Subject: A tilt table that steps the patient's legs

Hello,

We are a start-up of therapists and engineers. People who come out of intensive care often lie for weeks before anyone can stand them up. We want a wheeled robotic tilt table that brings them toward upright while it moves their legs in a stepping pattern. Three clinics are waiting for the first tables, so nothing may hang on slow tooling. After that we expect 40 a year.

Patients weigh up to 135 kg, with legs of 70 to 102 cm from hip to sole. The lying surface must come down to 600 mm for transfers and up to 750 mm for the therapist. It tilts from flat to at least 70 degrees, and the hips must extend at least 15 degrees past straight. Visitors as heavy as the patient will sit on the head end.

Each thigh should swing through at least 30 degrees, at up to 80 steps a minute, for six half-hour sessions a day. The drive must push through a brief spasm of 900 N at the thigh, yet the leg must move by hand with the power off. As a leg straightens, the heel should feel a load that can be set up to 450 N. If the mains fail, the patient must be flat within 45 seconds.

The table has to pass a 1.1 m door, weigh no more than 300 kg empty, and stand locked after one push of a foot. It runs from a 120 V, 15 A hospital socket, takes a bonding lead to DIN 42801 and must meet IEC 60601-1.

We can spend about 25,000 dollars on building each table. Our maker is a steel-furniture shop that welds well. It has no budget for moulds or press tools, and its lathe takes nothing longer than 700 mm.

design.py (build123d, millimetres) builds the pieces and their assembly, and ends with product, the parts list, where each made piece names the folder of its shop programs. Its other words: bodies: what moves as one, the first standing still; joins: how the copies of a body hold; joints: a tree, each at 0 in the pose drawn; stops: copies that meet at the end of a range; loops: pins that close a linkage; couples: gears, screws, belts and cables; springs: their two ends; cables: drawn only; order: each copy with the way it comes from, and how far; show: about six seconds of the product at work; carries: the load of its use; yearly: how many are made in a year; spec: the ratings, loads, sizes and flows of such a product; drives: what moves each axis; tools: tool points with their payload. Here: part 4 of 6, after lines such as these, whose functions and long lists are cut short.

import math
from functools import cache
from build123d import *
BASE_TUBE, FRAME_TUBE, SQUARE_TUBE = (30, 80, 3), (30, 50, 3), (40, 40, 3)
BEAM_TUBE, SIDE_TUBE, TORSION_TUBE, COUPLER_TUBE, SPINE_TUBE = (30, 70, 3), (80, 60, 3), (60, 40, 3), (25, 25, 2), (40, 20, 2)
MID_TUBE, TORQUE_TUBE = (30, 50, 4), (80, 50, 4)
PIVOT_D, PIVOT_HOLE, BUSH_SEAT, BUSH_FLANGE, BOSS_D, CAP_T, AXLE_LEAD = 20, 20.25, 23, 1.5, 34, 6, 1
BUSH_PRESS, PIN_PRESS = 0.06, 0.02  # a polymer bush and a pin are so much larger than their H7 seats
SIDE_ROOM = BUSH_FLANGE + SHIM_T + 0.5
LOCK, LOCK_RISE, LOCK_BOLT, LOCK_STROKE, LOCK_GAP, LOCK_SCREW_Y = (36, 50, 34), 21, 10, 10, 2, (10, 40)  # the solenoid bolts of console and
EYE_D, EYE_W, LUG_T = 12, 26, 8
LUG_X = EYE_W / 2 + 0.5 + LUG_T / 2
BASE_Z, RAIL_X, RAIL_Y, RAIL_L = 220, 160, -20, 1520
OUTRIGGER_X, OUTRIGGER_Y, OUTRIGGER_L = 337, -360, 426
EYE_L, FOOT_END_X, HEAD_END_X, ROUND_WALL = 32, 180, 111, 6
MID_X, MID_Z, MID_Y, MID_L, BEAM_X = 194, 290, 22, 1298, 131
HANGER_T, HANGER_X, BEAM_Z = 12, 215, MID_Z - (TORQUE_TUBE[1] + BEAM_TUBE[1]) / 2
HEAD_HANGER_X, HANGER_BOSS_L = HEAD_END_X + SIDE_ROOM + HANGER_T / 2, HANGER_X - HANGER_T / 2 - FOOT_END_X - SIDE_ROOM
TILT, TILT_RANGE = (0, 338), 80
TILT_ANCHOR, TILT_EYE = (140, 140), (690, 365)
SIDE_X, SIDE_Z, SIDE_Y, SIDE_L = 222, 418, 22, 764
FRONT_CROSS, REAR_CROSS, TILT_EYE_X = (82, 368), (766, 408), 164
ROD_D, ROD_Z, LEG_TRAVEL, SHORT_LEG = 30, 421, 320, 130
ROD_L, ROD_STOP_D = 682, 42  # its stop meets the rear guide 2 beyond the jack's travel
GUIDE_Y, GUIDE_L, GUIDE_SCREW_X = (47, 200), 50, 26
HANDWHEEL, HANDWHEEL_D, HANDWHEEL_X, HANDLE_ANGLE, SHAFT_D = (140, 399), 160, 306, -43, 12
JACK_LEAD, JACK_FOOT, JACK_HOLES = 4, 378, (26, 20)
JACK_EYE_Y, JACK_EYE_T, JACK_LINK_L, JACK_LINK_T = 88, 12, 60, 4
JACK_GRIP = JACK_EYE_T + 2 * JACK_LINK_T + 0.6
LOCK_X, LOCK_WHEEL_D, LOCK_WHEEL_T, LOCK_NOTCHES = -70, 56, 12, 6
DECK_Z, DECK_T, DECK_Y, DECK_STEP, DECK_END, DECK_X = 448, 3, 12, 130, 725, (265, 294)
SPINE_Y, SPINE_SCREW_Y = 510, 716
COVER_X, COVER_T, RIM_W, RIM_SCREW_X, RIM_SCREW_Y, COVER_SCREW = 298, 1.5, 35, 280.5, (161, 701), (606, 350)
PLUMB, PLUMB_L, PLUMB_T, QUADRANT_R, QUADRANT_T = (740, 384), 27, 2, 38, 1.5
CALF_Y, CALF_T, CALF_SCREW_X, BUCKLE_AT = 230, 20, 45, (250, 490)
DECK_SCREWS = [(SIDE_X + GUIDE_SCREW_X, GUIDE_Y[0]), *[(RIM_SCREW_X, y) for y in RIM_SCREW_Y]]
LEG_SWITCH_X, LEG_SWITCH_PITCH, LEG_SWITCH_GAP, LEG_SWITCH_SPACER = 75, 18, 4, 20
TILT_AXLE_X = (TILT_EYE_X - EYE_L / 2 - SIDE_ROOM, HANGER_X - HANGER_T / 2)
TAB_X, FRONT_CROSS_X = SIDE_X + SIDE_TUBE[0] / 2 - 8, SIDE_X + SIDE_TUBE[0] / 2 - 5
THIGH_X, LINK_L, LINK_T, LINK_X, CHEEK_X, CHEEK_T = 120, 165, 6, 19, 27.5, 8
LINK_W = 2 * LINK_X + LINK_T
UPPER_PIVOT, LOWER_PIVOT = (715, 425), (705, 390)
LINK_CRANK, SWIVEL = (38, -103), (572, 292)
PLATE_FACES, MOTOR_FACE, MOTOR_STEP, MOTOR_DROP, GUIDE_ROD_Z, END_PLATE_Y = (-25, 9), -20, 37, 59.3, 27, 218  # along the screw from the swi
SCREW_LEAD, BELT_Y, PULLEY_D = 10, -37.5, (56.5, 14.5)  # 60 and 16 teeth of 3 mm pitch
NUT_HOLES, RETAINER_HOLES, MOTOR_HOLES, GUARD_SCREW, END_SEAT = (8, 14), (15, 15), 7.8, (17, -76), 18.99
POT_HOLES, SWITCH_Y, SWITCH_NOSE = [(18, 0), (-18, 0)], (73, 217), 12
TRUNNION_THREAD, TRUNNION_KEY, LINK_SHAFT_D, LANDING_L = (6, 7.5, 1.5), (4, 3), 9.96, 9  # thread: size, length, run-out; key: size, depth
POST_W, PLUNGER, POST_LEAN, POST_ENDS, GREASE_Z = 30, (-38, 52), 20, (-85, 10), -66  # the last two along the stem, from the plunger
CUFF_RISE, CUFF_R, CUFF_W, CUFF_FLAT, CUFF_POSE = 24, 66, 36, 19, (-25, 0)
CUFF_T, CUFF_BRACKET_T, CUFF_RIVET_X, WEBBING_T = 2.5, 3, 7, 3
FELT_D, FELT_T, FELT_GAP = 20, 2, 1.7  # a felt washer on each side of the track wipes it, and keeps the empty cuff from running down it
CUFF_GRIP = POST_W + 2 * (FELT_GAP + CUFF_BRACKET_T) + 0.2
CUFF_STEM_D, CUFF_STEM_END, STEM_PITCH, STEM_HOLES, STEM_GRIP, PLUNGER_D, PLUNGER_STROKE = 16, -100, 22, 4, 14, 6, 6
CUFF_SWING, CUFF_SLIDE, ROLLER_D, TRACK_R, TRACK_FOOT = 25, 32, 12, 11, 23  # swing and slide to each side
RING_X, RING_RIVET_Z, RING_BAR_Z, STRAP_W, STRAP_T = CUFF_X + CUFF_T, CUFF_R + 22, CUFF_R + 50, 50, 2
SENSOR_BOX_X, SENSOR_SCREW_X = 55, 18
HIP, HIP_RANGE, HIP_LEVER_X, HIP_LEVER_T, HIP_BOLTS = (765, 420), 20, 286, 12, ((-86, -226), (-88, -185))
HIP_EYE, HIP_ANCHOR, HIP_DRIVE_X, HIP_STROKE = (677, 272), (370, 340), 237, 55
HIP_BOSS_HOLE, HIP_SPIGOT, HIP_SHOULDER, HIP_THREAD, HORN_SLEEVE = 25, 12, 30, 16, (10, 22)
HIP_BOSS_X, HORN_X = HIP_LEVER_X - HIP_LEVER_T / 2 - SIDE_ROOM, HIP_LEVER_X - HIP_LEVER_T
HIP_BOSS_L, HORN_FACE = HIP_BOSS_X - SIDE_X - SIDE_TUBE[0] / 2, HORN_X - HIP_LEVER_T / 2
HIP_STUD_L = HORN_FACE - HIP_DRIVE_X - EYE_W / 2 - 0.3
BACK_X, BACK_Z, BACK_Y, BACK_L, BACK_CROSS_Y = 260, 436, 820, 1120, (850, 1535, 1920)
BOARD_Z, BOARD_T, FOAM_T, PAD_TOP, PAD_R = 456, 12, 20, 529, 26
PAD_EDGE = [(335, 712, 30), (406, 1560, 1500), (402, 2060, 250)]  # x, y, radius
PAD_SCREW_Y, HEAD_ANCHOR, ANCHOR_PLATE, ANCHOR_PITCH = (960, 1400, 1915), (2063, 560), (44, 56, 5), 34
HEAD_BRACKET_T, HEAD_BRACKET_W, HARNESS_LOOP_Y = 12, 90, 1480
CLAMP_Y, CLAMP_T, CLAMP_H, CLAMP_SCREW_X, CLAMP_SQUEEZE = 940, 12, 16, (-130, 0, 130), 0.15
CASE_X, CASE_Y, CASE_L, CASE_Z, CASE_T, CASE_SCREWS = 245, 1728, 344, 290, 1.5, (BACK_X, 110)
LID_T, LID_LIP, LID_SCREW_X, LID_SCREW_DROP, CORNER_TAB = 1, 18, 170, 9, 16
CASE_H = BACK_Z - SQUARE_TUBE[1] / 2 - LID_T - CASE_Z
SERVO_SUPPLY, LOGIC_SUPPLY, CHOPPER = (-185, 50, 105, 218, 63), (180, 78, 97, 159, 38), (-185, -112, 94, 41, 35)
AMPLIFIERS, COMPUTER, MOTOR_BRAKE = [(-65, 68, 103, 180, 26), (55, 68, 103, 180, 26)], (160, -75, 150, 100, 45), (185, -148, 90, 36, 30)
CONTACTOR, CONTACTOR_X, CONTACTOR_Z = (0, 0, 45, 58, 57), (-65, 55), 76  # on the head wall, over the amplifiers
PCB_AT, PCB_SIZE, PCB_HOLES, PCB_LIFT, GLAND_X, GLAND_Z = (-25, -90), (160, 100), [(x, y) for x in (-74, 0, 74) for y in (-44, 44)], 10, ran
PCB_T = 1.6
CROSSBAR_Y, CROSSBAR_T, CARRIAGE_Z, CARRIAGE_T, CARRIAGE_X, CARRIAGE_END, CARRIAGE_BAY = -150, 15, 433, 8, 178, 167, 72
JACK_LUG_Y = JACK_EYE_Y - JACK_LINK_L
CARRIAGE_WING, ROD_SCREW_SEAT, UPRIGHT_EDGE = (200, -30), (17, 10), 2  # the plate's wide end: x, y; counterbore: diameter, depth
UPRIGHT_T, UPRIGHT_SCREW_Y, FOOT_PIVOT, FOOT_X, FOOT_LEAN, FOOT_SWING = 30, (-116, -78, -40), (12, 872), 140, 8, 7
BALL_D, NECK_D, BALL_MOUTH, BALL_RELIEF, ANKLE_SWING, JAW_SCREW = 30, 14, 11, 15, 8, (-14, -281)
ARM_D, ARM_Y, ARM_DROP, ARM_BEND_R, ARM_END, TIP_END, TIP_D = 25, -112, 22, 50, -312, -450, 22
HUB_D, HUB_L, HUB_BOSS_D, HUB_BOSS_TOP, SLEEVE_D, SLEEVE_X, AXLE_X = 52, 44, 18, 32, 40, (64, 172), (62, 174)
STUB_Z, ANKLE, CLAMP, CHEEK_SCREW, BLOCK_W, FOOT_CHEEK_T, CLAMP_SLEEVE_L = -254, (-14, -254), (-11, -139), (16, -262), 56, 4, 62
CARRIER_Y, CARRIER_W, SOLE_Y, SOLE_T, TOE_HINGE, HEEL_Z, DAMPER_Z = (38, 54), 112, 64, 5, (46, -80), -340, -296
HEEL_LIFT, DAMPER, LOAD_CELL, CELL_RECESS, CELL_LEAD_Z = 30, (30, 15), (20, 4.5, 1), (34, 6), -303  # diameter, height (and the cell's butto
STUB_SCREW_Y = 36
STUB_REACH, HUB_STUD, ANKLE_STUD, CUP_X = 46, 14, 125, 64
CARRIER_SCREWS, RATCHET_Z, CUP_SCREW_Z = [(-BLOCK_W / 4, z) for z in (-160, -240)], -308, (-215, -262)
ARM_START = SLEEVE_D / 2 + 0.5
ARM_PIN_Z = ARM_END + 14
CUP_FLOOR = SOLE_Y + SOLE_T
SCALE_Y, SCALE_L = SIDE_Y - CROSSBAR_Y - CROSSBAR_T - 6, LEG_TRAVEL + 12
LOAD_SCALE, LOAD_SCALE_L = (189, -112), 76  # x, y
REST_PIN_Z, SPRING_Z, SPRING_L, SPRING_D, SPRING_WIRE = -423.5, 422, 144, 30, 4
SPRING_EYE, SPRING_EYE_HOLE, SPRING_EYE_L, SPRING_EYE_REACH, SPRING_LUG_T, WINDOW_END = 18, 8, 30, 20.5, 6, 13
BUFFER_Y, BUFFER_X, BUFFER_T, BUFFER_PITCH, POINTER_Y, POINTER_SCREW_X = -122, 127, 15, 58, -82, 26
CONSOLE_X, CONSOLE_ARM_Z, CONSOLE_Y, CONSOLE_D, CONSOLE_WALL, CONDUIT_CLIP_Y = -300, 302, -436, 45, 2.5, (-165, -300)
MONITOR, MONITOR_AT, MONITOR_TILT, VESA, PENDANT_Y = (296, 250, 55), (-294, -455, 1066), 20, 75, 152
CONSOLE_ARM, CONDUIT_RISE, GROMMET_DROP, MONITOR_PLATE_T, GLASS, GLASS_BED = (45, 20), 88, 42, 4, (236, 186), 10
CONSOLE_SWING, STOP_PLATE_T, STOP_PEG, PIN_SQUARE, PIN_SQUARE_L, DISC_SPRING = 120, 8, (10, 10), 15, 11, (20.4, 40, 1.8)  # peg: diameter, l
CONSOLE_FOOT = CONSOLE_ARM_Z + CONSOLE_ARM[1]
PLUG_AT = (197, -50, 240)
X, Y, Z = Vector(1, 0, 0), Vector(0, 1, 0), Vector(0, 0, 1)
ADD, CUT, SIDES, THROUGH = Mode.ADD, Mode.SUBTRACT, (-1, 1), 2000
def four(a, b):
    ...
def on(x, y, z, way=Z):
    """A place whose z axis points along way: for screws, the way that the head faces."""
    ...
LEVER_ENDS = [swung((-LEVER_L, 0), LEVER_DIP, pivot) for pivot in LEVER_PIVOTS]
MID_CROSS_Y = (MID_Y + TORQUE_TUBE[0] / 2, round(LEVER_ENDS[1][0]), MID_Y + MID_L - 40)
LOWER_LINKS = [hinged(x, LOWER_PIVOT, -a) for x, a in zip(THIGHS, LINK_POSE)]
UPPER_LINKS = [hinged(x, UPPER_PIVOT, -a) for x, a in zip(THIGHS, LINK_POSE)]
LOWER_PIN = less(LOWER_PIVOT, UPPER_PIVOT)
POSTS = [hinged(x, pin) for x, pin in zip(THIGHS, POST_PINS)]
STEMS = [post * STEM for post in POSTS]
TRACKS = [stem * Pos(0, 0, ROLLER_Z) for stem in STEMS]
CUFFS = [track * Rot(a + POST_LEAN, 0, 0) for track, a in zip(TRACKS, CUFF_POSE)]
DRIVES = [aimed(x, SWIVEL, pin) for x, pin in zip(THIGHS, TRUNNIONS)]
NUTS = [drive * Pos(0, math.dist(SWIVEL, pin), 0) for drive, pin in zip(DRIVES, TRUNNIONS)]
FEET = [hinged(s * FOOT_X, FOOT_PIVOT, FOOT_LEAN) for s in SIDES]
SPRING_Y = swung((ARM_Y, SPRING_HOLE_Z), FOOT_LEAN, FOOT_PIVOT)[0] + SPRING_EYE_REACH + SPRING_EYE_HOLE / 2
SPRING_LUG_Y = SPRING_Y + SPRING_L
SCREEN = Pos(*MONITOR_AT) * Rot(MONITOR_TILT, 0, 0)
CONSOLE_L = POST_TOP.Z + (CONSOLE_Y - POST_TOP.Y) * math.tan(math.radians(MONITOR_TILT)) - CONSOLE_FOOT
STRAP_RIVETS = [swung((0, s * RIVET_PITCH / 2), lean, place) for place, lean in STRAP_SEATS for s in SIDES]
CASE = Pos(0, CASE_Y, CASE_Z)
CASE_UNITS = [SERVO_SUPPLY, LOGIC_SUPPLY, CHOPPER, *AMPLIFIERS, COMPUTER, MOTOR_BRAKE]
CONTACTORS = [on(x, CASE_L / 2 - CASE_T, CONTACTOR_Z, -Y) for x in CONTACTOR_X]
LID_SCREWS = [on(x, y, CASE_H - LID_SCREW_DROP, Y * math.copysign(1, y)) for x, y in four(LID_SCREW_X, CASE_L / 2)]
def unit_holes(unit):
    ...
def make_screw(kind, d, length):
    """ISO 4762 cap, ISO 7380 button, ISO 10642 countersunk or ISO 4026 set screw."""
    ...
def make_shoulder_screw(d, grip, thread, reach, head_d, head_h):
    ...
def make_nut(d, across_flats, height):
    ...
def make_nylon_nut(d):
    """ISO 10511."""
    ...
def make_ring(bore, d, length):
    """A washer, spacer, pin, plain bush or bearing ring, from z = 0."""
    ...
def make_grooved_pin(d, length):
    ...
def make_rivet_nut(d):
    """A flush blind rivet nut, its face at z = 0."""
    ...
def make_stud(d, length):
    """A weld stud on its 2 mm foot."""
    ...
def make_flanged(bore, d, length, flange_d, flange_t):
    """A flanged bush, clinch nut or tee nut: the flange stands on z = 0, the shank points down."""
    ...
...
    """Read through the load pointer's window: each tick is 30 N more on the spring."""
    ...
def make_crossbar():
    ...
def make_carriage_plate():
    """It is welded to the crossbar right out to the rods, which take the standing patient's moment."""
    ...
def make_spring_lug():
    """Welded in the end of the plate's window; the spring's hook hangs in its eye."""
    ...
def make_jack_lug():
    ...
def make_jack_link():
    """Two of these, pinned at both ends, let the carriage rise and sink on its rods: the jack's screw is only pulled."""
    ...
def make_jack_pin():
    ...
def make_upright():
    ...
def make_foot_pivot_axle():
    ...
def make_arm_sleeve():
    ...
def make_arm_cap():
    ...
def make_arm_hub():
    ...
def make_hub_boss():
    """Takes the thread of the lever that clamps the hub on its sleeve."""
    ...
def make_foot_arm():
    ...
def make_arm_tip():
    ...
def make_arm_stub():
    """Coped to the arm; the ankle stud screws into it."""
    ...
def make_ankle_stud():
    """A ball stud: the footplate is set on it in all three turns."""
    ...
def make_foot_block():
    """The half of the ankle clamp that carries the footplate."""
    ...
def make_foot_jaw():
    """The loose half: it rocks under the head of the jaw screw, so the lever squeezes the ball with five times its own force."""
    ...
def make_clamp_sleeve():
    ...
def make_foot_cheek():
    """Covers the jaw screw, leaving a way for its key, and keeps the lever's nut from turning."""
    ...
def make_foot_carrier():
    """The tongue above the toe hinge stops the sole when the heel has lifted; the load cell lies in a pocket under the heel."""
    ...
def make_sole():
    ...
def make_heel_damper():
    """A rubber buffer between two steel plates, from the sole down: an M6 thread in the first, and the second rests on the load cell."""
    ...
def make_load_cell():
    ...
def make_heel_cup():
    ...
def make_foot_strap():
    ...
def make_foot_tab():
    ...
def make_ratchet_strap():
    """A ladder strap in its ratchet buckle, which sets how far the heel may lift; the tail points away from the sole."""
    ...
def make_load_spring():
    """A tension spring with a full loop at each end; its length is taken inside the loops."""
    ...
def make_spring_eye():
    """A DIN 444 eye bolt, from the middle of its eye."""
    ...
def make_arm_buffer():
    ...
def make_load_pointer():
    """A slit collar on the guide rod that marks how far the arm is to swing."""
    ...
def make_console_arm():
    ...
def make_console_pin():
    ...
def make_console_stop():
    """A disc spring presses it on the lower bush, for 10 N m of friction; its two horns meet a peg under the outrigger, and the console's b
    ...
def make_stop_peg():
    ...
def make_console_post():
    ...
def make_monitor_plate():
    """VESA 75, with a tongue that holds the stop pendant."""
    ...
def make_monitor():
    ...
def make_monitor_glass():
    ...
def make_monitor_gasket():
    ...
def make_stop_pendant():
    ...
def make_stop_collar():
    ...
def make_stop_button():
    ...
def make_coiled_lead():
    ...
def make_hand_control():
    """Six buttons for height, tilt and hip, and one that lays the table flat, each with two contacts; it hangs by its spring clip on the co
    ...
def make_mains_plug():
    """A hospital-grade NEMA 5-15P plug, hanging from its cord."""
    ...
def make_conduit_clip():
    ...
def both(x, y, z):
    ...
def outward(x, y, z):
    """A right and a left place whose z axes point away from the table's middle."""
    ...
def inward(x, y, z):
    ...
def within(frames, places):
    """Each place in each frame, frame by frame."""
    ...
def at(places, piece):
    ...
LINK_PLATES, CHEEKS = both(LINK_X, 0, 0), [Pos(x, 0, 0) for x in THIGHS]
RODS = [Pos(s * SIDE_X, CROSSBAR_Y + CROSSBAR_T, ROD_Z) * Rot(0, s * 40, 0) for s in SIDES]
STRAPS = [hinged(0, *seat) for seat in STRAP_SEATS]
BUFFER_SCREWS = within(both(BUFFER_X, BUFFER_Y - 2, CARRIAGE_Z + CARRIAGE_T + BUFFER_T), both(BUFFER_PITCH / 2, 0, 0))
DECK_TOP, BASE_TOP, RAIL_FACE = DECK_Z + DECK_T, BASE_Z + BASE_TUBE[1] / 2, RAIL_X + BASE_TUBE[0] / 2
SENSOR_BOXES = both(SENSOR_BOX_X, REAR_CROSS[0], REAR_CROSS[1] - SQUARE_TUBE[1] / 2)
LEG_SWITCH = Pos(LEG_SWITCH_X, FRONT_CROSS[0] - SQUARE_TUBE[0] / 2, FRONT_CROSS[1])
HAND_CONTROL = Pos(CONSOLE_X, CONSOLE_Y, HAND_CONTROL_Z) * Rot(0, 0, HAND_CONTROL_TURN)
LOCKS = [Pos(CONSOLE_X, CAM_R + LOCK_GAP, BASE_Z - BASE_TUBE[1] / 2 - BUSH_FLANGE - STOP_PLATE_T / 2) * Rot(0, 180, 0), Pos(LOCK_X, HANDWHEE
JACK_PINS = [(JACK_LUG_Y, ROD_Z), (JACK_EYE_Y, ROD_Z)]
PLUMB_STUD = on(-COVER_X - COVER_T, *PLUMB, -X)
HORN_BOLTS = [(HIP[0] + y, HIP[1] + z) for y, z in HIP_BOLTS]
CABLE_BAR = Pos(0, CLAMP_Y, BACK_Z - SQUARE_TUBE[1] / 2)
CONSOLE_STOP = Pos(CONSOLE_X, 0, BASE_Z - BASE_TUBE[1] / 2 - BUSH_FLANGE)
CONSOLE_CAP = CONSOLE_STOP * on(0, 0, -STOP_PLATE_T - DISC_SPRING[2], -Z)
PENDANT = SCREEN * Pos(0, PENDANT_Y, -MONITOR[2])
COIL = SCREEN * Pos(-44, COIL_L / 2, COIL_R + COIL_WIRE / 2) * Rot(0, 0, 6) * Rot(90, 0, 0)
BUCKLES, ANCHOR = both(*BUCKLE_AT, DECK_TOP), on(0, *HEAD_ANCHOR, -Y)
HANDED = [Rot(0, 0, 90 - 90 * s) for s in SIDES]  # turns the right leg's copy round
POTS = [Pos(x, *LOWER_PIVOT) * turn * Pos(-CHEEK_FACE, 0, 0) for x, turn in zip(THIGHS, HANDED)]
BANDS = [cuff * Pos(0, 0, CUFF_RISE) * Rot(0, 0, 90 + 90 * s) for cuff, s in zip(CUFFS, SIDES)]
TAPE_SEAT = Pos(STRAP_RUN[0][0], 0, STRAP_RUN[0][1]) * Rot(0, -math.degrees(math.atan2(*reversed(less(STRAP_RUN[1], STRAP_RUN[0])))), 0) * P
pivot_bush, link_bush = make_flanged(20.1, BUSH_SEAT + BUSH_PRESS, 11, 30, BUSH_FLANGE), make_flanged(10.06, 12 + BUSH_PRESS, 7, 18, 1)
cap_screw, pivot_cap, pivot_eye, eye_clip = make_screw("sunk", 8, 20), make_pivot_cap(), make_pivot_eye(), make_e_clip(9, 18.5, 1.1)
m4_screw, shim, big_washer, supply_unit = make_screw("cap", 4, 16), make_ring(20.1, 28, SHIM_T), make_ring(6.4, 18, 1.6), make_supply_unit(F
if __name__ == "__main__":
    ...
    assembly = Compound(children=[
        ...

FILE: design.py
        *at([p for x, place in zip((FOOT_END_X, HEAD_END_X, FOOT_END_X), (*LEVER_ENDS, TILT)) for p in inward(x + SIDE_ROOM, *place)], shim),  # Hanger shim
        *at([on(s * MID_X, y, MID_Z, way) for y, way in ((MID_Y, -Y), (MID_Y + MID_L, Y)) for s in SIDES], make_tube_plug(MID_TUBE)),  # Middle plug
        Pos(0, *LEVER_ENDS[0]) * make_foot_axle(),  # Foot axle-1
        Pos(0, *LEVER_ENDS[1]) * make_head_axle(),  # Head axle-1
        *at(both(sum(TILT_AXLE_X) / 2, *TILT), make_tilt_axle()),  # Tilt axle
        *at(outward(HANGER_X + HANGER_T / 2, *TILT), make_screw("sunk", 8, 30)),  # Tilt axle screw
        *at(outward(HANGER_X + HANGER_T / 2, *LEVER_ENDS[0]) + outward(HEAD_HANGER_X + HANGER_T / 2, *LEVER_ENDS[1]) + inward(TILT_AXLE_X[0], *TILT), pivot_cap),  # Pivot cap
        *at(within(outward(HANGER_X + HANGER_T / 2, *LEVER_ENDS[0]) + outward(HEAD_HANGER_X + HANGER_T / 2, *LEVER_ENDS[1]) + inward(TILT_AXLE_X[0], *TILT), [Pos(0, 0, CAP_T)]), cap_screw),  # Cap screw

        Pos(-SIDE_X, SIDE_Y, SIDE_Z) * make_right_side_rail(),  # Right side rail-1
        Pos(SIDE_X, SIDE_Y, SIDE_Z) * make_left_side_rail(),  # Left side rail-1
        Pos(0, *FRONT_CROSS) * make_front_cross_tube(),  # Front cross tube-1
        *at(outward(FRONT_CROSS_X, *FRONT_CROSS), make_tube_plug(SQUARE_TUBE)),  # Cross plug
        LEG_SWITCH * Pos(0, -LEG_SWITCH_SPACER, 0) * make_leg_switch(),  # Leg switch-1
        *at([LEG_SWITCH * on(s * LEG_SWITCH_PITCH / 2, 0, 0, -Y) for s in SIDES], make_ring(4.3, 10, LEG_SWITCH_SPACER)),  # Leg switch spacer
        *at([LEG_SWITCH * on(s * LEG_SWITCH_PITCH / 2, 0, 0, -Y) for s in SIDES], make_rivet_nut(4)),  # Leg switch nut
        *at([LEG_SWITCH * on(s * LEG_SWITCH_PITCH / 2, -LEG_SWITCH_SPACER - 5, 0, -Y) for s in SIDES], make_screw("cap", 4, 35)),  # Leg switch screw
        Pos(0, *REAR_CROSS) * make_rear_cross_tube(),  # Rear cross tube-1
        Pos(0, 0, DECK_Z - SPINE_TUBE[1] / 2) * make_spine_tube(),  # Spine tube-1
        Pos(0, SPINE_SCREW_Y, DECK_Z) * make_rivet_nut(6),  # Spine nut-1
        Pos(0, SPINE_SCREW_Y, DECK_TOP) * make_screw("button", 6, 16),  # Spine screw-1
        *at(both(TILT_EYE_X, *TILT), make_tilt_lug()),  # Tilt lug
        *at(outward(TILT_EYE_X - EYE_L / 2, *TILT), pivot_eye),  # Tilt eye
        *at(outward(TILT_EYE_X + EYE_L / 2, *TILT) + inward(TILT_EYE_X - EYE_L / 2, *TILT), pivot_bush),  # Tilt bush
        *at(both(LUG_X, *TILT_EYE), make_rear_lug()),  # Rear lug
        *at(within(CHEEKS, both(CHEEK_X, *LOWER_PIVOT)), make_drive_cheek()),  # Drive cheek
        *at(within(CHEEKS, [p for place in (LOWER_PIVOT, UPPER_PIVOT, SWIVEL) for p in inward(CHEEK_X - CHEEK_T / 2, *place)]), link_bush),  # Cheek bush
        *at(outward(SIDE_X + SIDE_TUBE[0] / 2, *HIP), make_hip_boss()),  # Hip boss
        *at(within(both(HIP_DRIVE_X, *HIP_ANCHOR), both(LUG_X, 0, 0)), make_hip_lug()),  # Hip lug
        *at(both(TAB_X, *COVER_SCREW), make_cover_tab()),  # Cover tab
        *at(outward(TAB_X + LUG_T / 2, *COVER_SCREW), make_cover_standoff()),  # Cover standoff
        Pos(0, HANDWHEEL[0], JACK_FOOT) * make_jack_shelf(),  # Jack shelf-1
        Pos(0, *HANDWHEEL) * make_jack_housing(),  # Jack housing-1
        Pos(0, *HANDWHEEL) * make_jack_hub(),  # Jack hub-1
        Pos(0, HANDWHEEL[0], ROD_Z) * make_jack_screw(),  # Jack screw-1
        *at([on(x, HANDWHEEL[0] + y, JACK_FOOT - LUG_T, -Z) for x, y in four(*JACK_HOLES)], make_screw("cap", 6, 20)),  # Jack bolt
        Pos(0, *HANDWHEEL) * make_cross_shaft(),  # Cross shaft-1
        on(41, HANDWHEEL[0] - 12, HANDWHEEL[1], Y) * make_grooved_pin(4, 24),  # Hub pin-1
        Pos(LOCK_X, *HANDWHEEL) * make_lock_wheel(),  # Lock wheel-1
        on(LOCK_X, HANDWHEEL[0] - 17.5, HANDWHEEL[1], Y) * make_grooved_pin(4, 35),  # Lock wheel pin-1
        *at(LOCKS, make_lock_solenoid()),  # Lock solenoid
        *at(LOCKS, make_lock_bolt()),  # Lock bolt
        *at(within(LOCKS, [on(0, y, -LOCK_RISE - LUG_T, -Z) for y in LOCK_SCREW_Y]), make_screw("cap", 6, 20)),  # Lock screw
        *at(outward(SIDE_X + SIDE_TUBE[0] / 2, *HANDWHEEL), make_flanged(SHAFT_D + 0.1, SHAFT_D + 2 + BUSH_PRESS, 4, 20, 1)),  # Shaft bush
        on(-HANDWHEEL_X, *HANDWHEEL, -X) * make_handwheel(False),  # Handwheel-1
        on(HANDWHEEL_X, *HANDWHEEL, X) * make_handwheel(True),  # Folded handwheel-1
        *at(outward(HANDWHEEL_X + 35, *HANDWHEEL), make_ring(52, 80, 5)),  # Handwheel ring
        *at([on(s * (HANDWHEEL_X + 10), HANDWHEEL[0] - 18, HANDWHEEL[1], Y) for s in SIDES], make_grooved_pin(4, 36)),  # Handwheel pin
        *at([Pos(-SIDE_X, y, SIDE_Z) * Rot(0, 0, 180) for y in GUIDE_Y], make_rod_guide()),  # Rod guide
        *at([Pos(SIDE_X, y, SIDE_Z) for y in GUIDE_Y], make_floating_guide()),  # Floating guide
        *at([on(s * (SIDE_X + GUIDE_SCREW_X), y, SIDE_Z - SIDE_TUBE[1] / 2, -Z) for y in GUIDE_Y for s in SIDES], make_screw("button", 6, 20)),  # Guide screw
        *at(both(COVER_X + COVER_T / 2, *HANDWHEEL), make_side_cover()),  # Side cover
        *at(both(RIM_SCREW_X, *HANDWHEEL), make_cover_rim()),  # Cover rim
        *at([on(s * RIM_SCREW_X, y, DECK_Z - COVER_T, -Z) for s in SIDES for y in RIM_SCREW_Y], make_flanged(6, 8.7, 0.9, 11, 4)),  # Rim nut
        *at(outward(COVER_X + COVER_T, *COVER_SCREW), make_screw("button", 6, 12)),  # Cover screw
        Pos(-COVER_X - COVER_T - QUADRANT_T / 2, *PLUMB) * make_tilt_scale(),  # Tilt scale-1
        PLUMB_STUD * make_stud(3, 10),  # Plumb stud-1
        PLUMB_STUD * Pos(0, 0, 2) * make_ring(3.1, 4, PLUMB_T + 0.4),  # Plumb bush-1
        Pos(-COVER_X - COVER_T - 2.2 - PLUMB_T / 2, *PLUMB) * make_tilt_pointer(),  # Tilt pointer-1
        PLUMB_STUD * Pos(0, 0, 2.4 + PLUMB_T) * make_nylon_nut(3),  # Plumb nut-1
        Pos(0, 0, DECK_Z) * make_deck(),  # Deck-1
        *at(both(*DECK_SCREWS[0], DECK_Z), make_rivet_nut(6)),  # Deck nut
        *at([Pos(s * x, y, DECK_TOP) for x, y in DECK_SCREWS for s in SIDES], big_washer),  # Deck washer
        *at(both(*DECK_SCREWS[0], DECK_TOP + 1.6), make_screw("button", 6, 20)),  # Deck screw
        *at([Pos(s * x, y, DECK_TOP + 1.6) for x, y in DECK_SCREWS[1:] for s in SIDES], make_screw("button", 6, 12)),  # Rim screw
        Pos(0, CALF_Y, DECK_TOP) * make_calf_rest(),  # Calf rest-1
        *at([on(s * CALF_SCREW_X, CALF_Y, DECK_Z, -Z) for s in SIDES], make_screw("button", 6, 16)),  # Calf screw
        *at(BUCKLES, make_buckle()),  # Buckle
        *at(within(BUCKLES, [Pos(0, 0, 4)]), big_washer),  # Buckle washer
        *at(within(BUCKLES, [Pos(0, 0, 5.6)]), make_screw("button", 6, 20)),  # Buckle screw
        *at(both(*BUCKLE_AT, DECK_Z), make_rivet_nut(6)),  # Buckle nut

        *at(within(LOWER_LINKS, LINK_PLATES), make_lower_link_plate()),  # Lower link plate
        *at(within(UPPER_LINKS, LINK_PLATES), make_upper_link_plate()),  # Upper link plate
        *at(within(LOWER_LINKS + UPPER_LINKS, [on(-LINK_W / 2, 0, 0, X)]), make_link_hub()),  # Link hub
        *at([link * turn for link, turn in zip(LOWER_LINKS + UPPER_LINKS, HANDED * 2)], make_link_shaft()),  # Link shaft
        *at(within(LOWER_LINKS + UPPER_LINKS, [Pos(0, 0, 9.5)]), make_screw("set", 4, 6)),  # Hub set screw
        *at(within(POTS, [on(-0.5, 0, 0, -X)]), make_flanged(0, 6 + BUSH_PRESS, 9, 14, 9.5)),  # Potentiometer rotor
        *at(POTS, make_potentiometer()),  # Potentiometer
        *at(within(POTS, [on(-2, *place, -X) for place in POT_HOLES]), make_screw("cap", 3, 8)),  # Potentiometer screw
        *at(SENSOR_BOXES, make_sensor_box()),  # Sensor box
        *at(within(SENSOR_BOXES, [on(s * SENSOR_SCREW_X, 0, -5, -Z) for s in SIDES]), m4_screw),  # Sensor box screw
        *at(within(SENSOR_BOXES, [on(s * SENSOR_SCREW_X, 0, 0, -Z) for s in SIDES]), make_rivet_nut(4)),  # Sensor box nut
        *at(POSTS, make_thigh_post()),  # Thigh post
        *at(within(POSTS, [on(-POST_W / 2, *p, X) for p in (LOWER_PIN, (0, 0))]), make_ring(10, 12 + BUSH_PRESS, POST_W)),  # Post bush
        *at([post * on(-s * LINK_W / 2, *p, X * -s) for post, s in zip(POSTS, SIDES) for p in (LOWER_PIN, (0, 0))], make_link_pin()),  # Link pin
        *at([post * on(s * (LINK_W / 2 + 0.32), *p, X * s) for post, s in zip(POSTS, SIDES) for p in (LOWER_PIN, (0, 0))], make_e_clip(8, 16, 1)),  # Link clip
        *at(within(STEMS, [on(-POST_W / 2, 0, 0, -X)]), make_plunger_body()),  # Plunger body
        *at(within(STEMS, [on(-POST_W / 2, 0, 0, -X) * Rot(0, 0, 70)]), make_plunger_pin()),  # Plunger pin
        *at(within(STEMS, [on(-POST_W / 2, 0, GREASE_Z, -X)]), make_screw("button", 5, 6)),  # Post screw
        *at(STEMS, make_cuff_stem()),  # Cuff stem
        *at(TRACKS, make_cuff_track()),  # Cuff track
        *at(within(TRACKS, [on(-POST_W / 2, 0, 0, X)]), make_ring(7.96, ROLLER_D, POST_W)),  # Cuff roller
        *at(within(TRACKS, inward(POST_W / 2 + FELT_GAP, 0, 0)), make_ring(8, FELT_D, FELT_T)),  # Cuff felt
        *at(CUFFS, make_cuff_bracket()),  # Cuff bracket
        *at(BANDS, make_cuff_band()),  # Cuff band
        *at(within(BANDS, both(RING_X, 0, 0)), make_cuff_ring()),  # Cuff ring
        *at(BANDS, make_cuff_strap()),  # Cuff strap
        *at(within(BANDS, [TAPE_SEAT]), make_cuff_tab()),  # Cuff tab
        *at(BANDS, make_cuff_loop()),  # Cuff loop
        *at(within(CUFFS, outward(RING_X + CUFF_T / 2, 0, CUFF_RISE + RING_RIVET_Z)), make_rivet(4, 2 * CUFF_T)),  # Cuff rivet
        *at(within(BANDS, both(CUFF_RIVET_X, 0, CUFF_T)), make_rivet(4, CUFF_T + CUFF_BRACKET_T)),  # Band rivet
        *at(within(TRACKS, [on(-CUFF_GRIP / 2, 0, 0, -X)]), make_cuff_pin()),  # Cuff pin
        *at(within(TRACKS, [on(CUFF_GRIP / 2 + 0.02, 0, 0, X)]), make_e_clip(6, 12, 0.7)),  # Cuff clip
        *at(within(TRACKS, [on(-POST_W / 2, 0, STEM_GRIP / 2 - TRACK_FOOT, X)]), make_grooved_pin(4, POST_W)),  # Cuff peg
        *at(DRIVES, make_baseplate()),  # Baseplate
        *at(within(DRIVES, outward(CHEEK_X + CHEEK_T / 2 + 0.5, 0, 0)), make_shoulder_screw(10, 10, 8, 13, 16, 7)),  # Swivel screw
        *at(within(DRIVES, [on(0, PLATE_FACES[0] + y, 0, Y) for y in (0, 9)]), make_ring(16.6, 30, 9)),  # Thrust bearing
        *at(within(DRIVES, [on(0, PLATE_FACES[0] + y, 0, Y) for y in (0, 9)]), make_ring(10, 16.4, 9)),  # Thrust bearing ring
        *at(within(DRIVES, [Pos(0, PLATE_FACES[0], 0)]), make_bearing_retainer()),  # Bearing retainer
        *at(within(DRIVES, [on(x, PLATE_FACES[0] - 3, z, -Y) for x, z in four(*RETAINER_HOLES)]), make_screw("button", 4, 12)),  # Retainer screw
        *at(within(DRIVES, [Pos(0, PLATE_FACES[1] - 10, s * GUIDE_ROD_Z) for s in SIDES]), make_guide_rod()),  # Guide rod
        *at(within(DRIVES, [on(0, y, s * GUIDE_ROD_Z, way) for y, way in ((PLATE_FACES[0] + 16, -Y), (END_PLATE_Y + 10, Y)) for s in SIDES]), m4_screw),  # Guide rod screw
        *at(within(DRIVES, [on(0, PLATE_FACES[1], s * GUIDE_ROD_Z, Y) for s in SIDES]), make_ring(7.7, 14, 44)),  # End buffer
        *at(within(DRIVES, [on(0, END_PLATE_Y, s * GUIDE_ROD_Z, -Y) for s in SIDES]), make_ring(7.7, 16, LANDING_L)),  # Landing buffer
        *at(within(DRIVES, [Pos(0, END_PLATE_Y, 0)]), make_end_plate()),  # End plate
        *at(within(DRIVES, [on(0, END_PLATE_Y + 4, 0, Y)]), make_ring(10.4, 19, 6)),  # End bearing
        *at(within(DRIVES, [on(0, END_PLATE_Y + 4, 0, Y)]), make_ring(6, 10.2, 6)),  # End bearing ring
        *at(DRIVES, make_ball_screw()),  # Ball screw
        *at(within(DRIVES, [on(0, PLATE_FACES[0], 0, -Y)]), make_nut(10, 16, 5)),  # Lock nut
        *at(within(DRIVES, [on(0, BELT_Y, 0, -Y)]), make_pulley(PULLEY_D[0], 8, 26, 8, 0)),  # Screw pulley
        *at(within(DRIVES, [Pos(0, BELT_Y - 10, 11.5)]), make_screw("set", 4, 8)),  # Screw pulley set screw
        *at(NUTS, make_ball_nut()),  # Ball nut
        *at(NUTS, make_nut_block()),  # Nut block
        *at(within(NUTS, [on(x, -20, z, -Y) for x, z in four(*NUT_HOLES)]), m4_screw),  # Nut screw
        *at(within(NUTS, [on(0, -12, s * GUIDE_ROD_Z, Y) for s in SIDES]), make_ring(8.06, 10 + BUSH_PRESS, 24)),  # Guide bush
        *at(within(NUTS, inward(LINK_W / 2, 0, 0)), make_trunnion_pin()),  # Trunnion pin
        *at(within(LOWER_LINKS, inward(LINK_W / 2, *LINK_CRANK)), make_ring(10.02, 12 + BUSH_PRESS, LINK_T)),  # Trunnion bush
        *at(within(DRIVES, [Pos(0, MOTOR_FACE, -MOTOR_DROP)]), make_motor()),  # Motor
        *at(within(DRIVES, [Pos(0, MOTOR_FACE, -MOTOR_DROP)]), make_motor_rotor()),  # Motor rotor
        *at(within(DRIVES, [Pos(0, MOTOR_FACE, -MOTOR_DROP)]), make_encoder()),  # Encoder
        *at(within(DRIVES, [on(x, PLATE_FACES[0], z - MOTOR_DROP, -Y) for x, z in four(MOTOR_HOLES, MOTOR_HOLES)]), make_screw("button", 3, 10)),  # Motor screw

        *at(within(DRIVES, [on(0, BELT_Y, -MOTOR_DROP, Y) * Rot(0, 0, 180)]), make_pulley(PULLEY_D[1], 6, 15, 5, 2.5)),  # Motor pulley
        *at(within(DRIVES, [Pos(0, BELT_Y + 8.5, 7.5 - MOTOR_DROP)]), make_screw("set", 3, 5)),  # Motor pulley set screw
        *at(within(DRIVES, [Pos(0, BELT_Y, 0)]), make_belt()),  # Belt
        *at(DRIVES, make_belt_guard()),  # Belt guard
        *at(within(DRIVES, [on(s * GUARD_SCREW[0], PLATE_FACES[0] - 3, GUARD_SCREW[1], -Y) for s in SIDES]), make_screw("button", 3, 8)),  # Guard screw
        *at(within(DRIVES, [Pos(0, 0, 36)]), make_switch_rail()),  # Switch rail
        *at(within(DRIVES, [Pos(12, 0, 39), Pos(8, END_PLATE_Y + 5, 39)]), make_screw("button", 4, 10)),  # Switch rail screw
        *at(within(DRIVES, [Pos(0, y, 39) for y in SWITCH_Y]), make_limit_switch()),  # Limit switch
        *at(within(DRIVES, [Pos(0, y, 44) for y in SWITCH_Y]), make_screw("button", 3, 8)),  # Switch screw

        *at(both(HIP_LEVER_X, *HIP), make_hip_lever()),  # Hip lever
        *at(inward(HIP_LEVER_X - HIP_LEVER_T / 2, *HIP), pivot_bush),  # Hip bush
        *at(outward(HIP_BOSS_X, *HIP), shim),  # Hip shim
        *at(outward(HIP_BOSS_X - HIP_SPIGOT + HIP_SHOULDER, *HIP), make_shoulder_screw(PIVOT_D - 0.02, HIP_SHOULDER, 16, HIP_THREAD, 34, 5)),  # Hip screw
        *at(both(HORN_X, *HIP), make_hip_horn()),  # Hip horn
        *at([p for bolt in HORN_BOLTS for p in outward(HORN_FACE + 1, *bolt)], make_ring(8.5, HORN_SLEEVE[0] + PIN_PRESS, HORN_SLEEVE[1])),  # Horn sleeve
        *at([p for bolt in HORN_BOLTS for p in outward(HIP_LEVER_X + HIP_LEVER_T / 2, *bolt)], make_screw("button", 8, 35)),  # Horn screw
        *at([p for bolt in HORN_BOLTS for p in inward(HORN_FACE, *bolt)], make_nylon_nut(8)),  # Horn nut
        *at(outward(HORN_FACE, *HIP_EYE), make_hip_stud()),  # Hip stud
        *at(inward(HORN_FACE - HIP_STUD_L - EYE_W - 0.62, *HIP_EYE), eye_clip),  # Hip clip
        *at([Pos(-BACK_X, BACK_Y, BACK_Z), Pos(BACK_X, BACK_Y, BACK_Z)], make_back_rail()),  # Back rail
        Pos(0, BACK_CROSS_Y[0], BACK_Z) * make_torsion_tube(),  # Torsion tube-1
        *at([Pos(0, y, BACK_Z) for y in (*BACK_CROSS_Y[1:], MID_CROSS_Y[2])], make_back_cross_tube()),  # Back cross tube
        Pos(0, BACK_CROSS_Y[2], BACK_Z - SQUARE_TUBE[1] / 2) * make_head_bracket(),  # Head bracket-1
        ANCHOR * make_harness_anchor(),  # Harness anchor-1
        *at([ANCHOR * Pos(0, s * ANCHOR_PITCH / 2, ANCHOR_PLATE[2]) for s in SIDES], make_screw("button", 8, 16)),  # Anchor screw
        *at([Pos(s * (BACK_X + SQUARE_TUBE[0] / 2), HARNESS_LOOP_Y, BACK_Z) * turn for s, turn in zip(SIDES, HANDED)], make_harness_loop()),  # Harness loop
        CABLE_BAR * make_cable_bar(),  # Cable bar-1
        CABLE_BAR * make_cable_clamp(),  # Cable clamp-1
        *at([CABLE_BAR * on(x, 0, -CLAMP_H, -Z) for x in CLAMP_SCREW_X], make_ring(5.3, 10, 1)),  # Clamp washer
        *at([CABLE_BAR * on(x, 0, -CLAMP_H - 1, -Z) for x in CLAMP_SCREW_X], make_screw("button", 5, 25)),  # Clamp screw
        *at([on(s * BACK_X, BACK_Y + BACK_L, BACK_Z, Y) for s in SIDES], make_tube_plug(SQUARE_TUBE)),  # Back plug
        Pos(0, PAD_EDGE[0][1], BOARD_Z) * make_pad_board(),  # Pad board-1
        *at([Pos(s * BACK_X, y, BOARD_Z + BOARD_T) for y in PAD_SCREW_Y for s in SIDES], make_flanged(6, 7.5, 9, 19, 1.2)),  # Tee nut
        *at([Pos(0, PAD_EDGE[0][1], BOARD_Z + BOARD_T + k * FOAM_T) for k in (0, 1)], make_pad_foam()),  # Pad foam
        Pos(0, PAD_EDGE[0][1], BOARD_Z + BOARD_T + 2 * FOAM_T) * make_top_foam(),  # Top foam-1
        Pos(0, PAD_EDGE[0][1], BOARD_Z) * make_pad_cover(),  # Pad cover-1
        *at([on(s * BACK_X, y, BOARD_Z - SQUARE_TUBE[2], -Z) for y in PAD_SCREW_Y for s in SIDES], make_screw("cap", 6, 16)),  # Pad screw
        CASE * make_electronics_case(),  # Electronics case-1
        CASE * Pos(0, 0, CASE_H) * make_case_lid(),  # Case lid-1
        *at([CASE * place * on(0, 0, -CASE_T, -Z) for place in LID_SCREWS], make_flanged(4, 5.4, 0.9, 7.9, 2)),  # Lid nut
        *at([CASE * place * Pos(0, 0, LID_T) for place in LID_SCREWS], make_screw("button", 4, 8)),  # Lid screw
        *at([CASE * on(x, y, CASE_H - CASE_T, -Z) for x, y in four(*CASE_SCREWS)], make_screw("button", 6, 16)),  # Case screw
        *at([CASE * on(x, y, CASE_H + LID_T, -Z) for x, y in four(*CASE_SCREWS)], make_rivet_nut(6)),  # Case nut
        CASE * Pos(*SERVO_SUPPLY[:2], CASE_T) * make_case_unit(SERVO_SUPPLY),  # Servo supply-1
        CASE * Pos(*LOGIC_SUPPLY[:2], CASE_T) * make_case_unit(LOGIC_SUPPLY),  # Logic supply-1
        CASE * Pos(*CHOPPER[:2], CASE_T) * make_case_unit(CHOPPER),  # Brake chopper-1
        *at([CASE * Pos(*unit[:2], CASE_T) for unit in AMPLIFIERS], make_case_unit(AMPLIFIERS[0])),  # Servo amplifier
        CASE * Pos(*COMPUTER[:2], CASE_T) * make_case_unit(COMPUTER),  # Panel computer-1
        CASE * Pos(*MOTOR_BRAKE[:2], CASE_T) * make_case_unit(MOTOR_BRAKE),  # Motor brake relay-1
        *at([CASE * on(unit[0] + x, unit[1] + y, 0, -Z) for unit in CASE_UNITS for x, y in unit_holes(unit)], make_screw("button", 4, 8)),  # Unit screw
        *at(within([CASE], CONTACTORS), make_case_unit(CONTACTOR)),  # Drive contactor
        *at([CASE * place * on(x, y, -CASE_T, -Z) for place in CONTACTORS for x, y in unit_holes(CONTACTOR)], make_screw("button", 4, 8)),  # Contactor screw
        CASE * Pos(*PCB_AT, PCB_LIFT) * make_controller_board(),  # Controller board-1
        *at([CASE * Pos(PCB_AT[0] + x, PCB_AT[1] + y, 0) for x, y in PCB_HOLES], make_ring(3, 4.2, PCB_LIFT)),  # Board standoff
        *at([CASE * Pos(PCB_AT[0] + x, PCB_AT[1] + y, PCB_LIFT + PCB_T) for x, y in PCB_HOLES], make_screw("cap", 3, 8)),  # Board screw
        *at([CASE * on(x, -CASE_L / 2, GLAND_Z, -Y) for x in GLAND_X], make_gland()),  # Gland
        *at([CASE * on(x, CASE_T - CASE_L / 2, GLAND_Z, Y) for x in GLAND_X], make_nut(16, 20, 5)),  # Gland nut

        Pos(0, CROSSBAR_Y, ROD_Z) * make_crossbar(),  # Crossbar-1
        Pos(0, 0, CARRIAGE_Z) * make_carriage_plate(),  # Carriage plate-1
        *at(both(FOOT_X, SPRING_LUG_Y, SPRING_Z), make_spring_lug()),  # Spring lug
        Pos(0, JACK_LUG_Y, ROD_Z) * make_jack_lug(),  # Jack lug-1
        *at(both((JACK_EYE_T + JACK_LINK_T) / 2 + 0.15, *JACK_PINS[0]), make_jack_link()),  # Jack link
        *at([on(-JACK_GRIP / 2, *place, -X) for place in JACK_PINS], make_jack_pin()),  # Jack pin
        *at([on(JACK_GRIP / 2 + 0.02, *place, X) for place in JACK_PINS], make_e_clip(8, 16, 1)),  # Jack clip
        *at(RODS, make_length_rod()),  # Length rod
        *at(within(RODS, [on(0, ROD_L, 0, Y)]), make_rod_stop()),  # Rod stop
        *at(within(RODS, [on(0, ROD_L + CAP_T, 0, Y)]), cap_screw),  # Rod stop screw
        *at(within(RODS, [Pos(0, SCALE_Y, ROD_D / 2 - 2)]), make_length_scale()),  # Length scale
        *at([on(s * SIDE_X, CROSSBAR_Y + ROD_SCREW_SEAT[1], ROD_Z, -Y) for s in SIDES], make_screw("cap", 10, 30)),  # Rod screw
        *at(both(*LOAD_SCALE, CARRIAGE_Z + CARRIAGE_T), make_load_scale()),  # Load scale
        *at([Pos(s * SIDE_X, POINTER_Y, ROD_Z) * Rot(0, 0, 90 - 90 * s) for s in SIDES], make_load_pointer()),  # Load pointer
        *at(both(SIDE_X + POINTER_SCREW_X, POINTER_Y, ROD_Z + 6), make_screw("button", 4, 16)),  # Pointer screw
        *at([on(s * (SIDE_X + POINTER_SCREW_X), POINTER_Y, ROD_Z - 6, -Z) for s in SIDES], make_nut(4, 7, 3.2)),  # Pointer nut
        *at(both(BUFFER_X, BUFFER_Y, CARRIAGE_Z + CARRIAGE_T), make_arm_buffer()),  # Arm buffer
        *at(BUFFER_SCREWS, big_washer),  # Buffer washer
        *at(within(BUFFER_SCREWS, [Pos(0, 0, 1.6)]), make_screw("button", 6, 25)),  # Buffer screw
        Pos(0, *FOOT_PIVOT) * make_upright(),  # Upright-1
        *at([on(0, y, CARRIAGE_Z, -Z) for y in UPRIGHT_SCREW_Y], make_screw("cap", 10, 30)),  # Upright screw
        on(0, *FOOT_PIVOT, X) * make_foot_pivot_axle(),  # Foot pivot axle-1
        Pos(0, FOOT_PIVOT[0], FOOT_PIVOT[1] + 29) * make_screw("set", 8, 16),  # Axle set screw-1
        *at(outward(AXLE_X[1], *FOOT_PIVOT), make_arm_cap()),  # Arm cap
        *at(outward(AXLE_X[1] + 8, *FOOT_PIVOT), cap_screw),  # Arm cap screw
        *at(outward(SLEEVE_X[0], *FOOT_PIVOT), make_arm_sleeve()),  # Arm sleeve
        *at([p for pair in zip(outward(SLEEVE_X[1], *FOOT_PIVOT), inward(SLEEVE_X[0], *FOOT_PIVOT)) for p in pair], pivot_bush),  # Arm bush
        *at(within(FEET, [on(-HUB_L / 2, 0, 0, X)]), make_arm_hub()),  # Arm hub
        *at(within(FEET, [Pos(0, 0, ARM_START)]), make_hub_boss()),  # Hub boss
        *at(within(FEET, [Pos(0, 0, SLEEVE_D / 2 + HUB_STUD - 0.03) * Rot(0, 0, 180)]), make_clamp_lever(HUB_STUD)),  # Hub lever
        *at(FEET, make_foot_arm()),  # Foot arm
        *at(within(FEET, [Pos(0, ARM_Y, ARM_END)]), make_arm_tip()),  # Arm tip
        *at(within(FEET, [on(-12, ARM_Y, ARM_PIN_Z, X)]), make_grooved_pin(5, 24)),  # Tip pin
        *at(within(FEET, [on(-25, ARM_Y, REST_PIN_Z, X)]), make_grooved_pin(6, 50)),  # Rest pin
        *at(within(FEET, [Pos(0, ARM_Y, STUB_Z)]), make_arm_stub()),  # Arm stub
        *at(within(FEET, [on(-11, ARM_Y + STUB_SCREW_Y, STUB_Z, -X)]), make_screw("set", 4, 5)),  # Stub set screw
        *at(within(FEET, [on(0, ARM_Y + STUB_REACH, STUB_Z, Y)]), make_ankle_stud()),  # Ankle stud
        *at(FEET, make_foot_block()),  # Foot block
        *at(FEET, make_foot_jaw()),  # Foot jaw
        *at(within(FEET, [on(BLOCK_W / 2 - 8.5, *JAW_SCREW, X)]), make_screw("cap", 8, 40)),  # Jaw screw
        *at(within(FEET, both((BLOCK_W + FOOT_CHEEK_T) / 2, 0, 0)), make_foot_cheek()),  # Foot cheek
        *at(within(FEET, outward(BLOCK_W / 2 + FOOT_CHEEK_T, *CHEEK_SCREW)), make_screw("button", 5, 12)),  # Cheek screw
        *at([foot * on(s * BLOCK_W / 2, *CLAMP, X * s) for foot, s in zip(FEET, SIDES)], make_clamp_sleeve()),  # Clamp sleeve
        *at([foot * on(s * (BLOCK_W / 2 + CLAMP_SLEEVE_L), *CLAMP, X * s) * Rot(0, 0, -90 - 55 * s) for foot, s in zip(FEET, SIDES)], make_clamp_lever(ANKLE_STUD)),  # Ankle lever
        *at([foot * on(-s * BLOCK_W / 2, *CLAMP, X * -s) for foot, s in zip(FEET, SIDES)], make_nut(8, 13, 6.8)),  # Ankle nut
        *at(FEET, make_foot_carrier()),  # Foot carrier
        *at(within(FEET, [on(x, CARRIER_Y[1], z, Y) for x, z in CARRIER_SCREWS]), make_screw("sunk", 8, 30)),  # Carrier screw
        *at(within(FEET, [on(0, CARRIER_Y[1] - CELL_RECESS[1], DAMPER_Z, Y)]), make_load_cell()),  # Load cell
        *at(within(FEET, [on(0, SOLE_Y, DAMPER_Z, Y)]), make_heel_damper()),  # Heel damper
        *at(FEET, make_sole()),  # Sole
        *at(within(FEET, outward(CARRIER_W / 2 + 6, *TOE_HINGE)), make_shoulder_screw(8, 6, 6, 11, 13, 5.5)),  # Toe screw
        *at(FEET, make_heel_cup()),  # Heel cup
        *at(within(FEET, [on(0, CUP_FLOOR + 4, DAMPER_Z, Y)]), make_screw("sunk", 6, 16)),  # Damper screw
        *at(within(FEET, [on(0, CUP_FLOOR + 4, z, Y) for z in CUP_SCREW_Z]), make_screw("sunk", 4, 8)),  # Cup screw
        *at(within(FEET, STRAPS), make_foot_strap()),  # Foot strap
        *at(within(FEET, STRAPS), make_foot_tab()),  # Foot tab
        *at(within(FEET, [p for place in STRAP_RIVETS for p in outward(CUP_X + 3, *place)]), make_rivet(4, 6)),  # Strap rivet
        *at([foot * Pos(s * CARRIER_W / 2, TOE_HINGE[0], RATCHET_Z) * Rot(6, 0, 0) * Rot(0, 90 - 90 * s, 0) for foot, s in zip(FEET, SIDES)], make_ratchet_strap()),  # Ratchet strap
        *at([foot * on(s * (CARRIER_W / 2 + 9), TOE_HINGE[0], RATCHET_Z, X * s) for foot, s in zip(FEET, SIDES)], make_screw("cap", 6, 20)),  # Ratchet screw
        *at([on(s * FOOT_X, SPRING_Y, SPRING_Z, Y) for s in SIDES], make_load_spring()),  # Load spring
        *at(both(FOOT_X, SPRING_Y - SPRING_EYE_HOLE / 2, SPRING_Z), make_spring_eye()),  # Spring eye

        Pos(CONSOLE_X, 0, CONSOLE_ARM_Z) * make_console_arm(),  # Console arm-1
        Pos(CONSOLE_X, 0, BASE_TOP + BUSH_FLANGE) * make_console_pin(),  # Console pin-1
        CONSOLE_STOP * make_console_stop(),  # Console stop-1
        CONSOLE_STOP * on(0, 0, -STOP_PLATE_T, -Z) * make_ring(*DISC_SPRING),  # Console disc spring-1
        CONSOLE_CAP * pivot_cap,  # Console cap-1
        CONSOLE_CAP * Pos(0, 0, CAP_T) * cap_screw,  # Console screw-1
        Pos(-OUTRIGGER_X, 0, BASE_Z - BASE_TUBE[1] / 2) * make_stop_peg(),  # Stop peg-1
        LOCKS[0] * Pos(0, 0, -LOCK_RISE - LUG_T) * make_lock_shelf(),  # Lock shelf-1
        Pos(CONSOLE_X, CONSOLE_Y, CONSOLE_FOOT) * make_console_post(),  # Console post-1
        on(CONSOLE_X, CONSOLE_Y - CONSOLE_D / 2, CONSOLE_FOOT + CONSOLE_L - GROMMET_DROP, -Y) * make_flanged(21.5, 25.2, 6.5, 28, 1.2),  # Grommet-1
        SCREEN * Pos(0, 0, -MONITOR[2]) * make_monitor_plate(),  # Monitor plate-1
        SCREEN * make_monitor(),  # Monitor-1
        SCREEN * make_monitor_glass(),  # Monitor glass-1
        SCREEN * make_monitor_gasket(),  # Monitor gasket-1
        *at([SCREEN * on(x, y, -MONITOR[2] - MONITOR_PLATE_T, -Z) for x, y in four(VESA / 2, VESA / 2)], make_screw("button", 4, 12)),  # Monitor screw
        PENDANT * make_stop_pendant(),  # Stop pendant-1
        PENDANT * Pos(0, 0, 46) * make_stop_collar(),  # Stop collar-1
        PENDANT * Pos(0, 0, 61) * make_stop_button(),  # Stop button-1
        COIL * make_coiled_lead(),  # Coiled lead-1
        HAND_CONTROL * make_hand_control(),  # Hand control-1
        Pos(PLUG_AT) * make_mains_plug(),  # Mains plug-1

        *at([Pos(CONSOLE_X, y, CONSOLE_FOOT) for y in CONDUIT_CLIP_Y], make_conduit_clip()),  # Conduit clip
        *at([Pos(CONSOLE_X, y, CONSOLE_FOOT + 5) for y in CONDUIT_CLIP_Y], make_screw("button", 5, 12)),  # Conduit screw
    ])


# The product

def c(name, first=1, last=None):
    """The names of copies first to last."""
    return [f"{name}-{k}" for k in range(first, (last or first) + 1)]


def of(k, *names):
    """The k-th set (from 0) of each piece; (name, n) for a piece with n copies in a set."""
    rows = [n if isinstance(n, tuple) else (n, 1) for n in names]
    return [copy for name, n in rows for copy in c(name, k * n + 1, k * n + n)]


WHITE, BLACK, ZINC = "#e4e1d6 paint", "#16171a paint", "zinc steel"
DARK, GREY, STEEL, ANODISED = "#17181b plastic", "#c9cbc8 plastic", "stainless steel", "#1b1c20 anodised"
S235, S355, BRIGHT, C45, ALLOY = "mild steel S235", "structural steel S355", "free-cutting steel 11SMnPb30", "steel C45", "alloy steel 42CrMo4"
INOX, ALU, SHEET_ALU = "stainless steel 304", "aluminium 6061-T6", "aluminium 5052-H32"

MADE = {
    (S355, WHITE): "Right base rail, Left base rail, Base cross tube, Base stub, Outrigger, Gusset, Stub end plate, Castor socket, Lever doubler, Lever boss, Lift lug, Stop peg, Lock shelf, Pedal bar, Pedal pad, Lever arm, Foot end tube, Head end tube, Crank plate, Crank tube, Crank lug, Coupler, Coupler eye, "
                   "Middle rail, Torque tube, Middle cross tube, Front beam, Foot hanger, Left foot hanger, Hanger boss, Head hanger, Beam lug, Rest post, Hip lever, Hip horn, Hip stud, Back rail, Torsion tube, Back cross tube, Harness loop, Crossbar, Carriage plate, Spring lug, Jack lug, "
                   "Arm hub, Hub boss, Foot arm, Arm stub, Console arm, Console pin, Console post, Lever eye, Tilt eye, Tilt lug, Front cross tube",
    (S355, BLACK): "Right side rail, Left side rail, Rear cross tube, Spine tube, Rear lug, Drive cheek, Hip boss, Hip lug, Cover tab, Jack shelf, Head bracket",
    (S355, ZINC): "Brake lever, Console stop, Lock wheel, Jack link",
    (S235, "blackened steel"): "Tilt pointer",
    (S235, WHITE): "Cable bar, Monitor plate, Side cover, Cover rim",
    (S235, ZINC): "Long brake link, Short brake link, Bearing retainer",
    (BRIGHT, ZINC): "Stub shaft, Castor shaft, Link pin, Jack pin, Cuff pin, Rod stop",
    (ALLOY, ZINC): "Pedal shaft, Eye pin, Ankle stud, Trunnion pin",
    (C45, ZINC): "Foot axle, Head axle, Tilt axle, Cross shaft, Link shaft",
    (C45, "blackened steel"): "Length rod, Arm tip, Nut block",
    (C45, "steel"): "Arm sleeve",
    ("stainless steel 303", STEEL): "Pivot cap, Console cap, Arm cap, Foot pivot axle, Guide rod, Clamp sleeve, Cuff stem",
    (INOX, STEEL): "Lower link plate, Upper link plate, Link hub, Cuff bracket, Cuff ring, Length scale, Load scale",
    ("stainless spring steel 301", STEEL): "Cuff band",
    ("steel DC01", WHITE): "Electronics case, Case lid",
    ("acrylic", "#f4f3ee plastic"): "Tilt scale",
    (ALU, WHITE): "Upright",
    (ALU, ANODISED): "Thigh post, Baseplate, End plate, Foot carrier",
    ("aluminium 7075-T6", ANODISED): "Foot block, Foot jaw, Cuff track",
    (ALU, "#85868a anodised"): "Foot cheek",
    (SHEET_ALU, "#cfd1cc paint"): "Deck",
    (SHEET_ALU, ANODISED): "Sole, Switch rail",
    ("acetal (POM)", DARK): "Rod guide, Floating guide, Calf rest, Arm buffer, Cable clamp",
    ("PA12", DARK): "Heel cup, Load pointer, Belt guard",
    ("plywood", "beech"): "Pad board",
    ("foam", "#d8d2b0 plastic"): "Pad foam, Top foam",
    ("leather", "#232226 plastic"): "Pad cover",
    ("fabric", "#141416 plastic"): "Cuff strap, Cuff tab, Cuff loop, Foot strap, Foot tab",
    ("spring steel", "steel"): "Load spring",
    ("FR4", "green"): "Controller board",
}
SAME_FOLDER = {"Lever eye": "pivot_eye", "Tilt eye": "pivot_eye", "Console cap": "pivot_cap"}
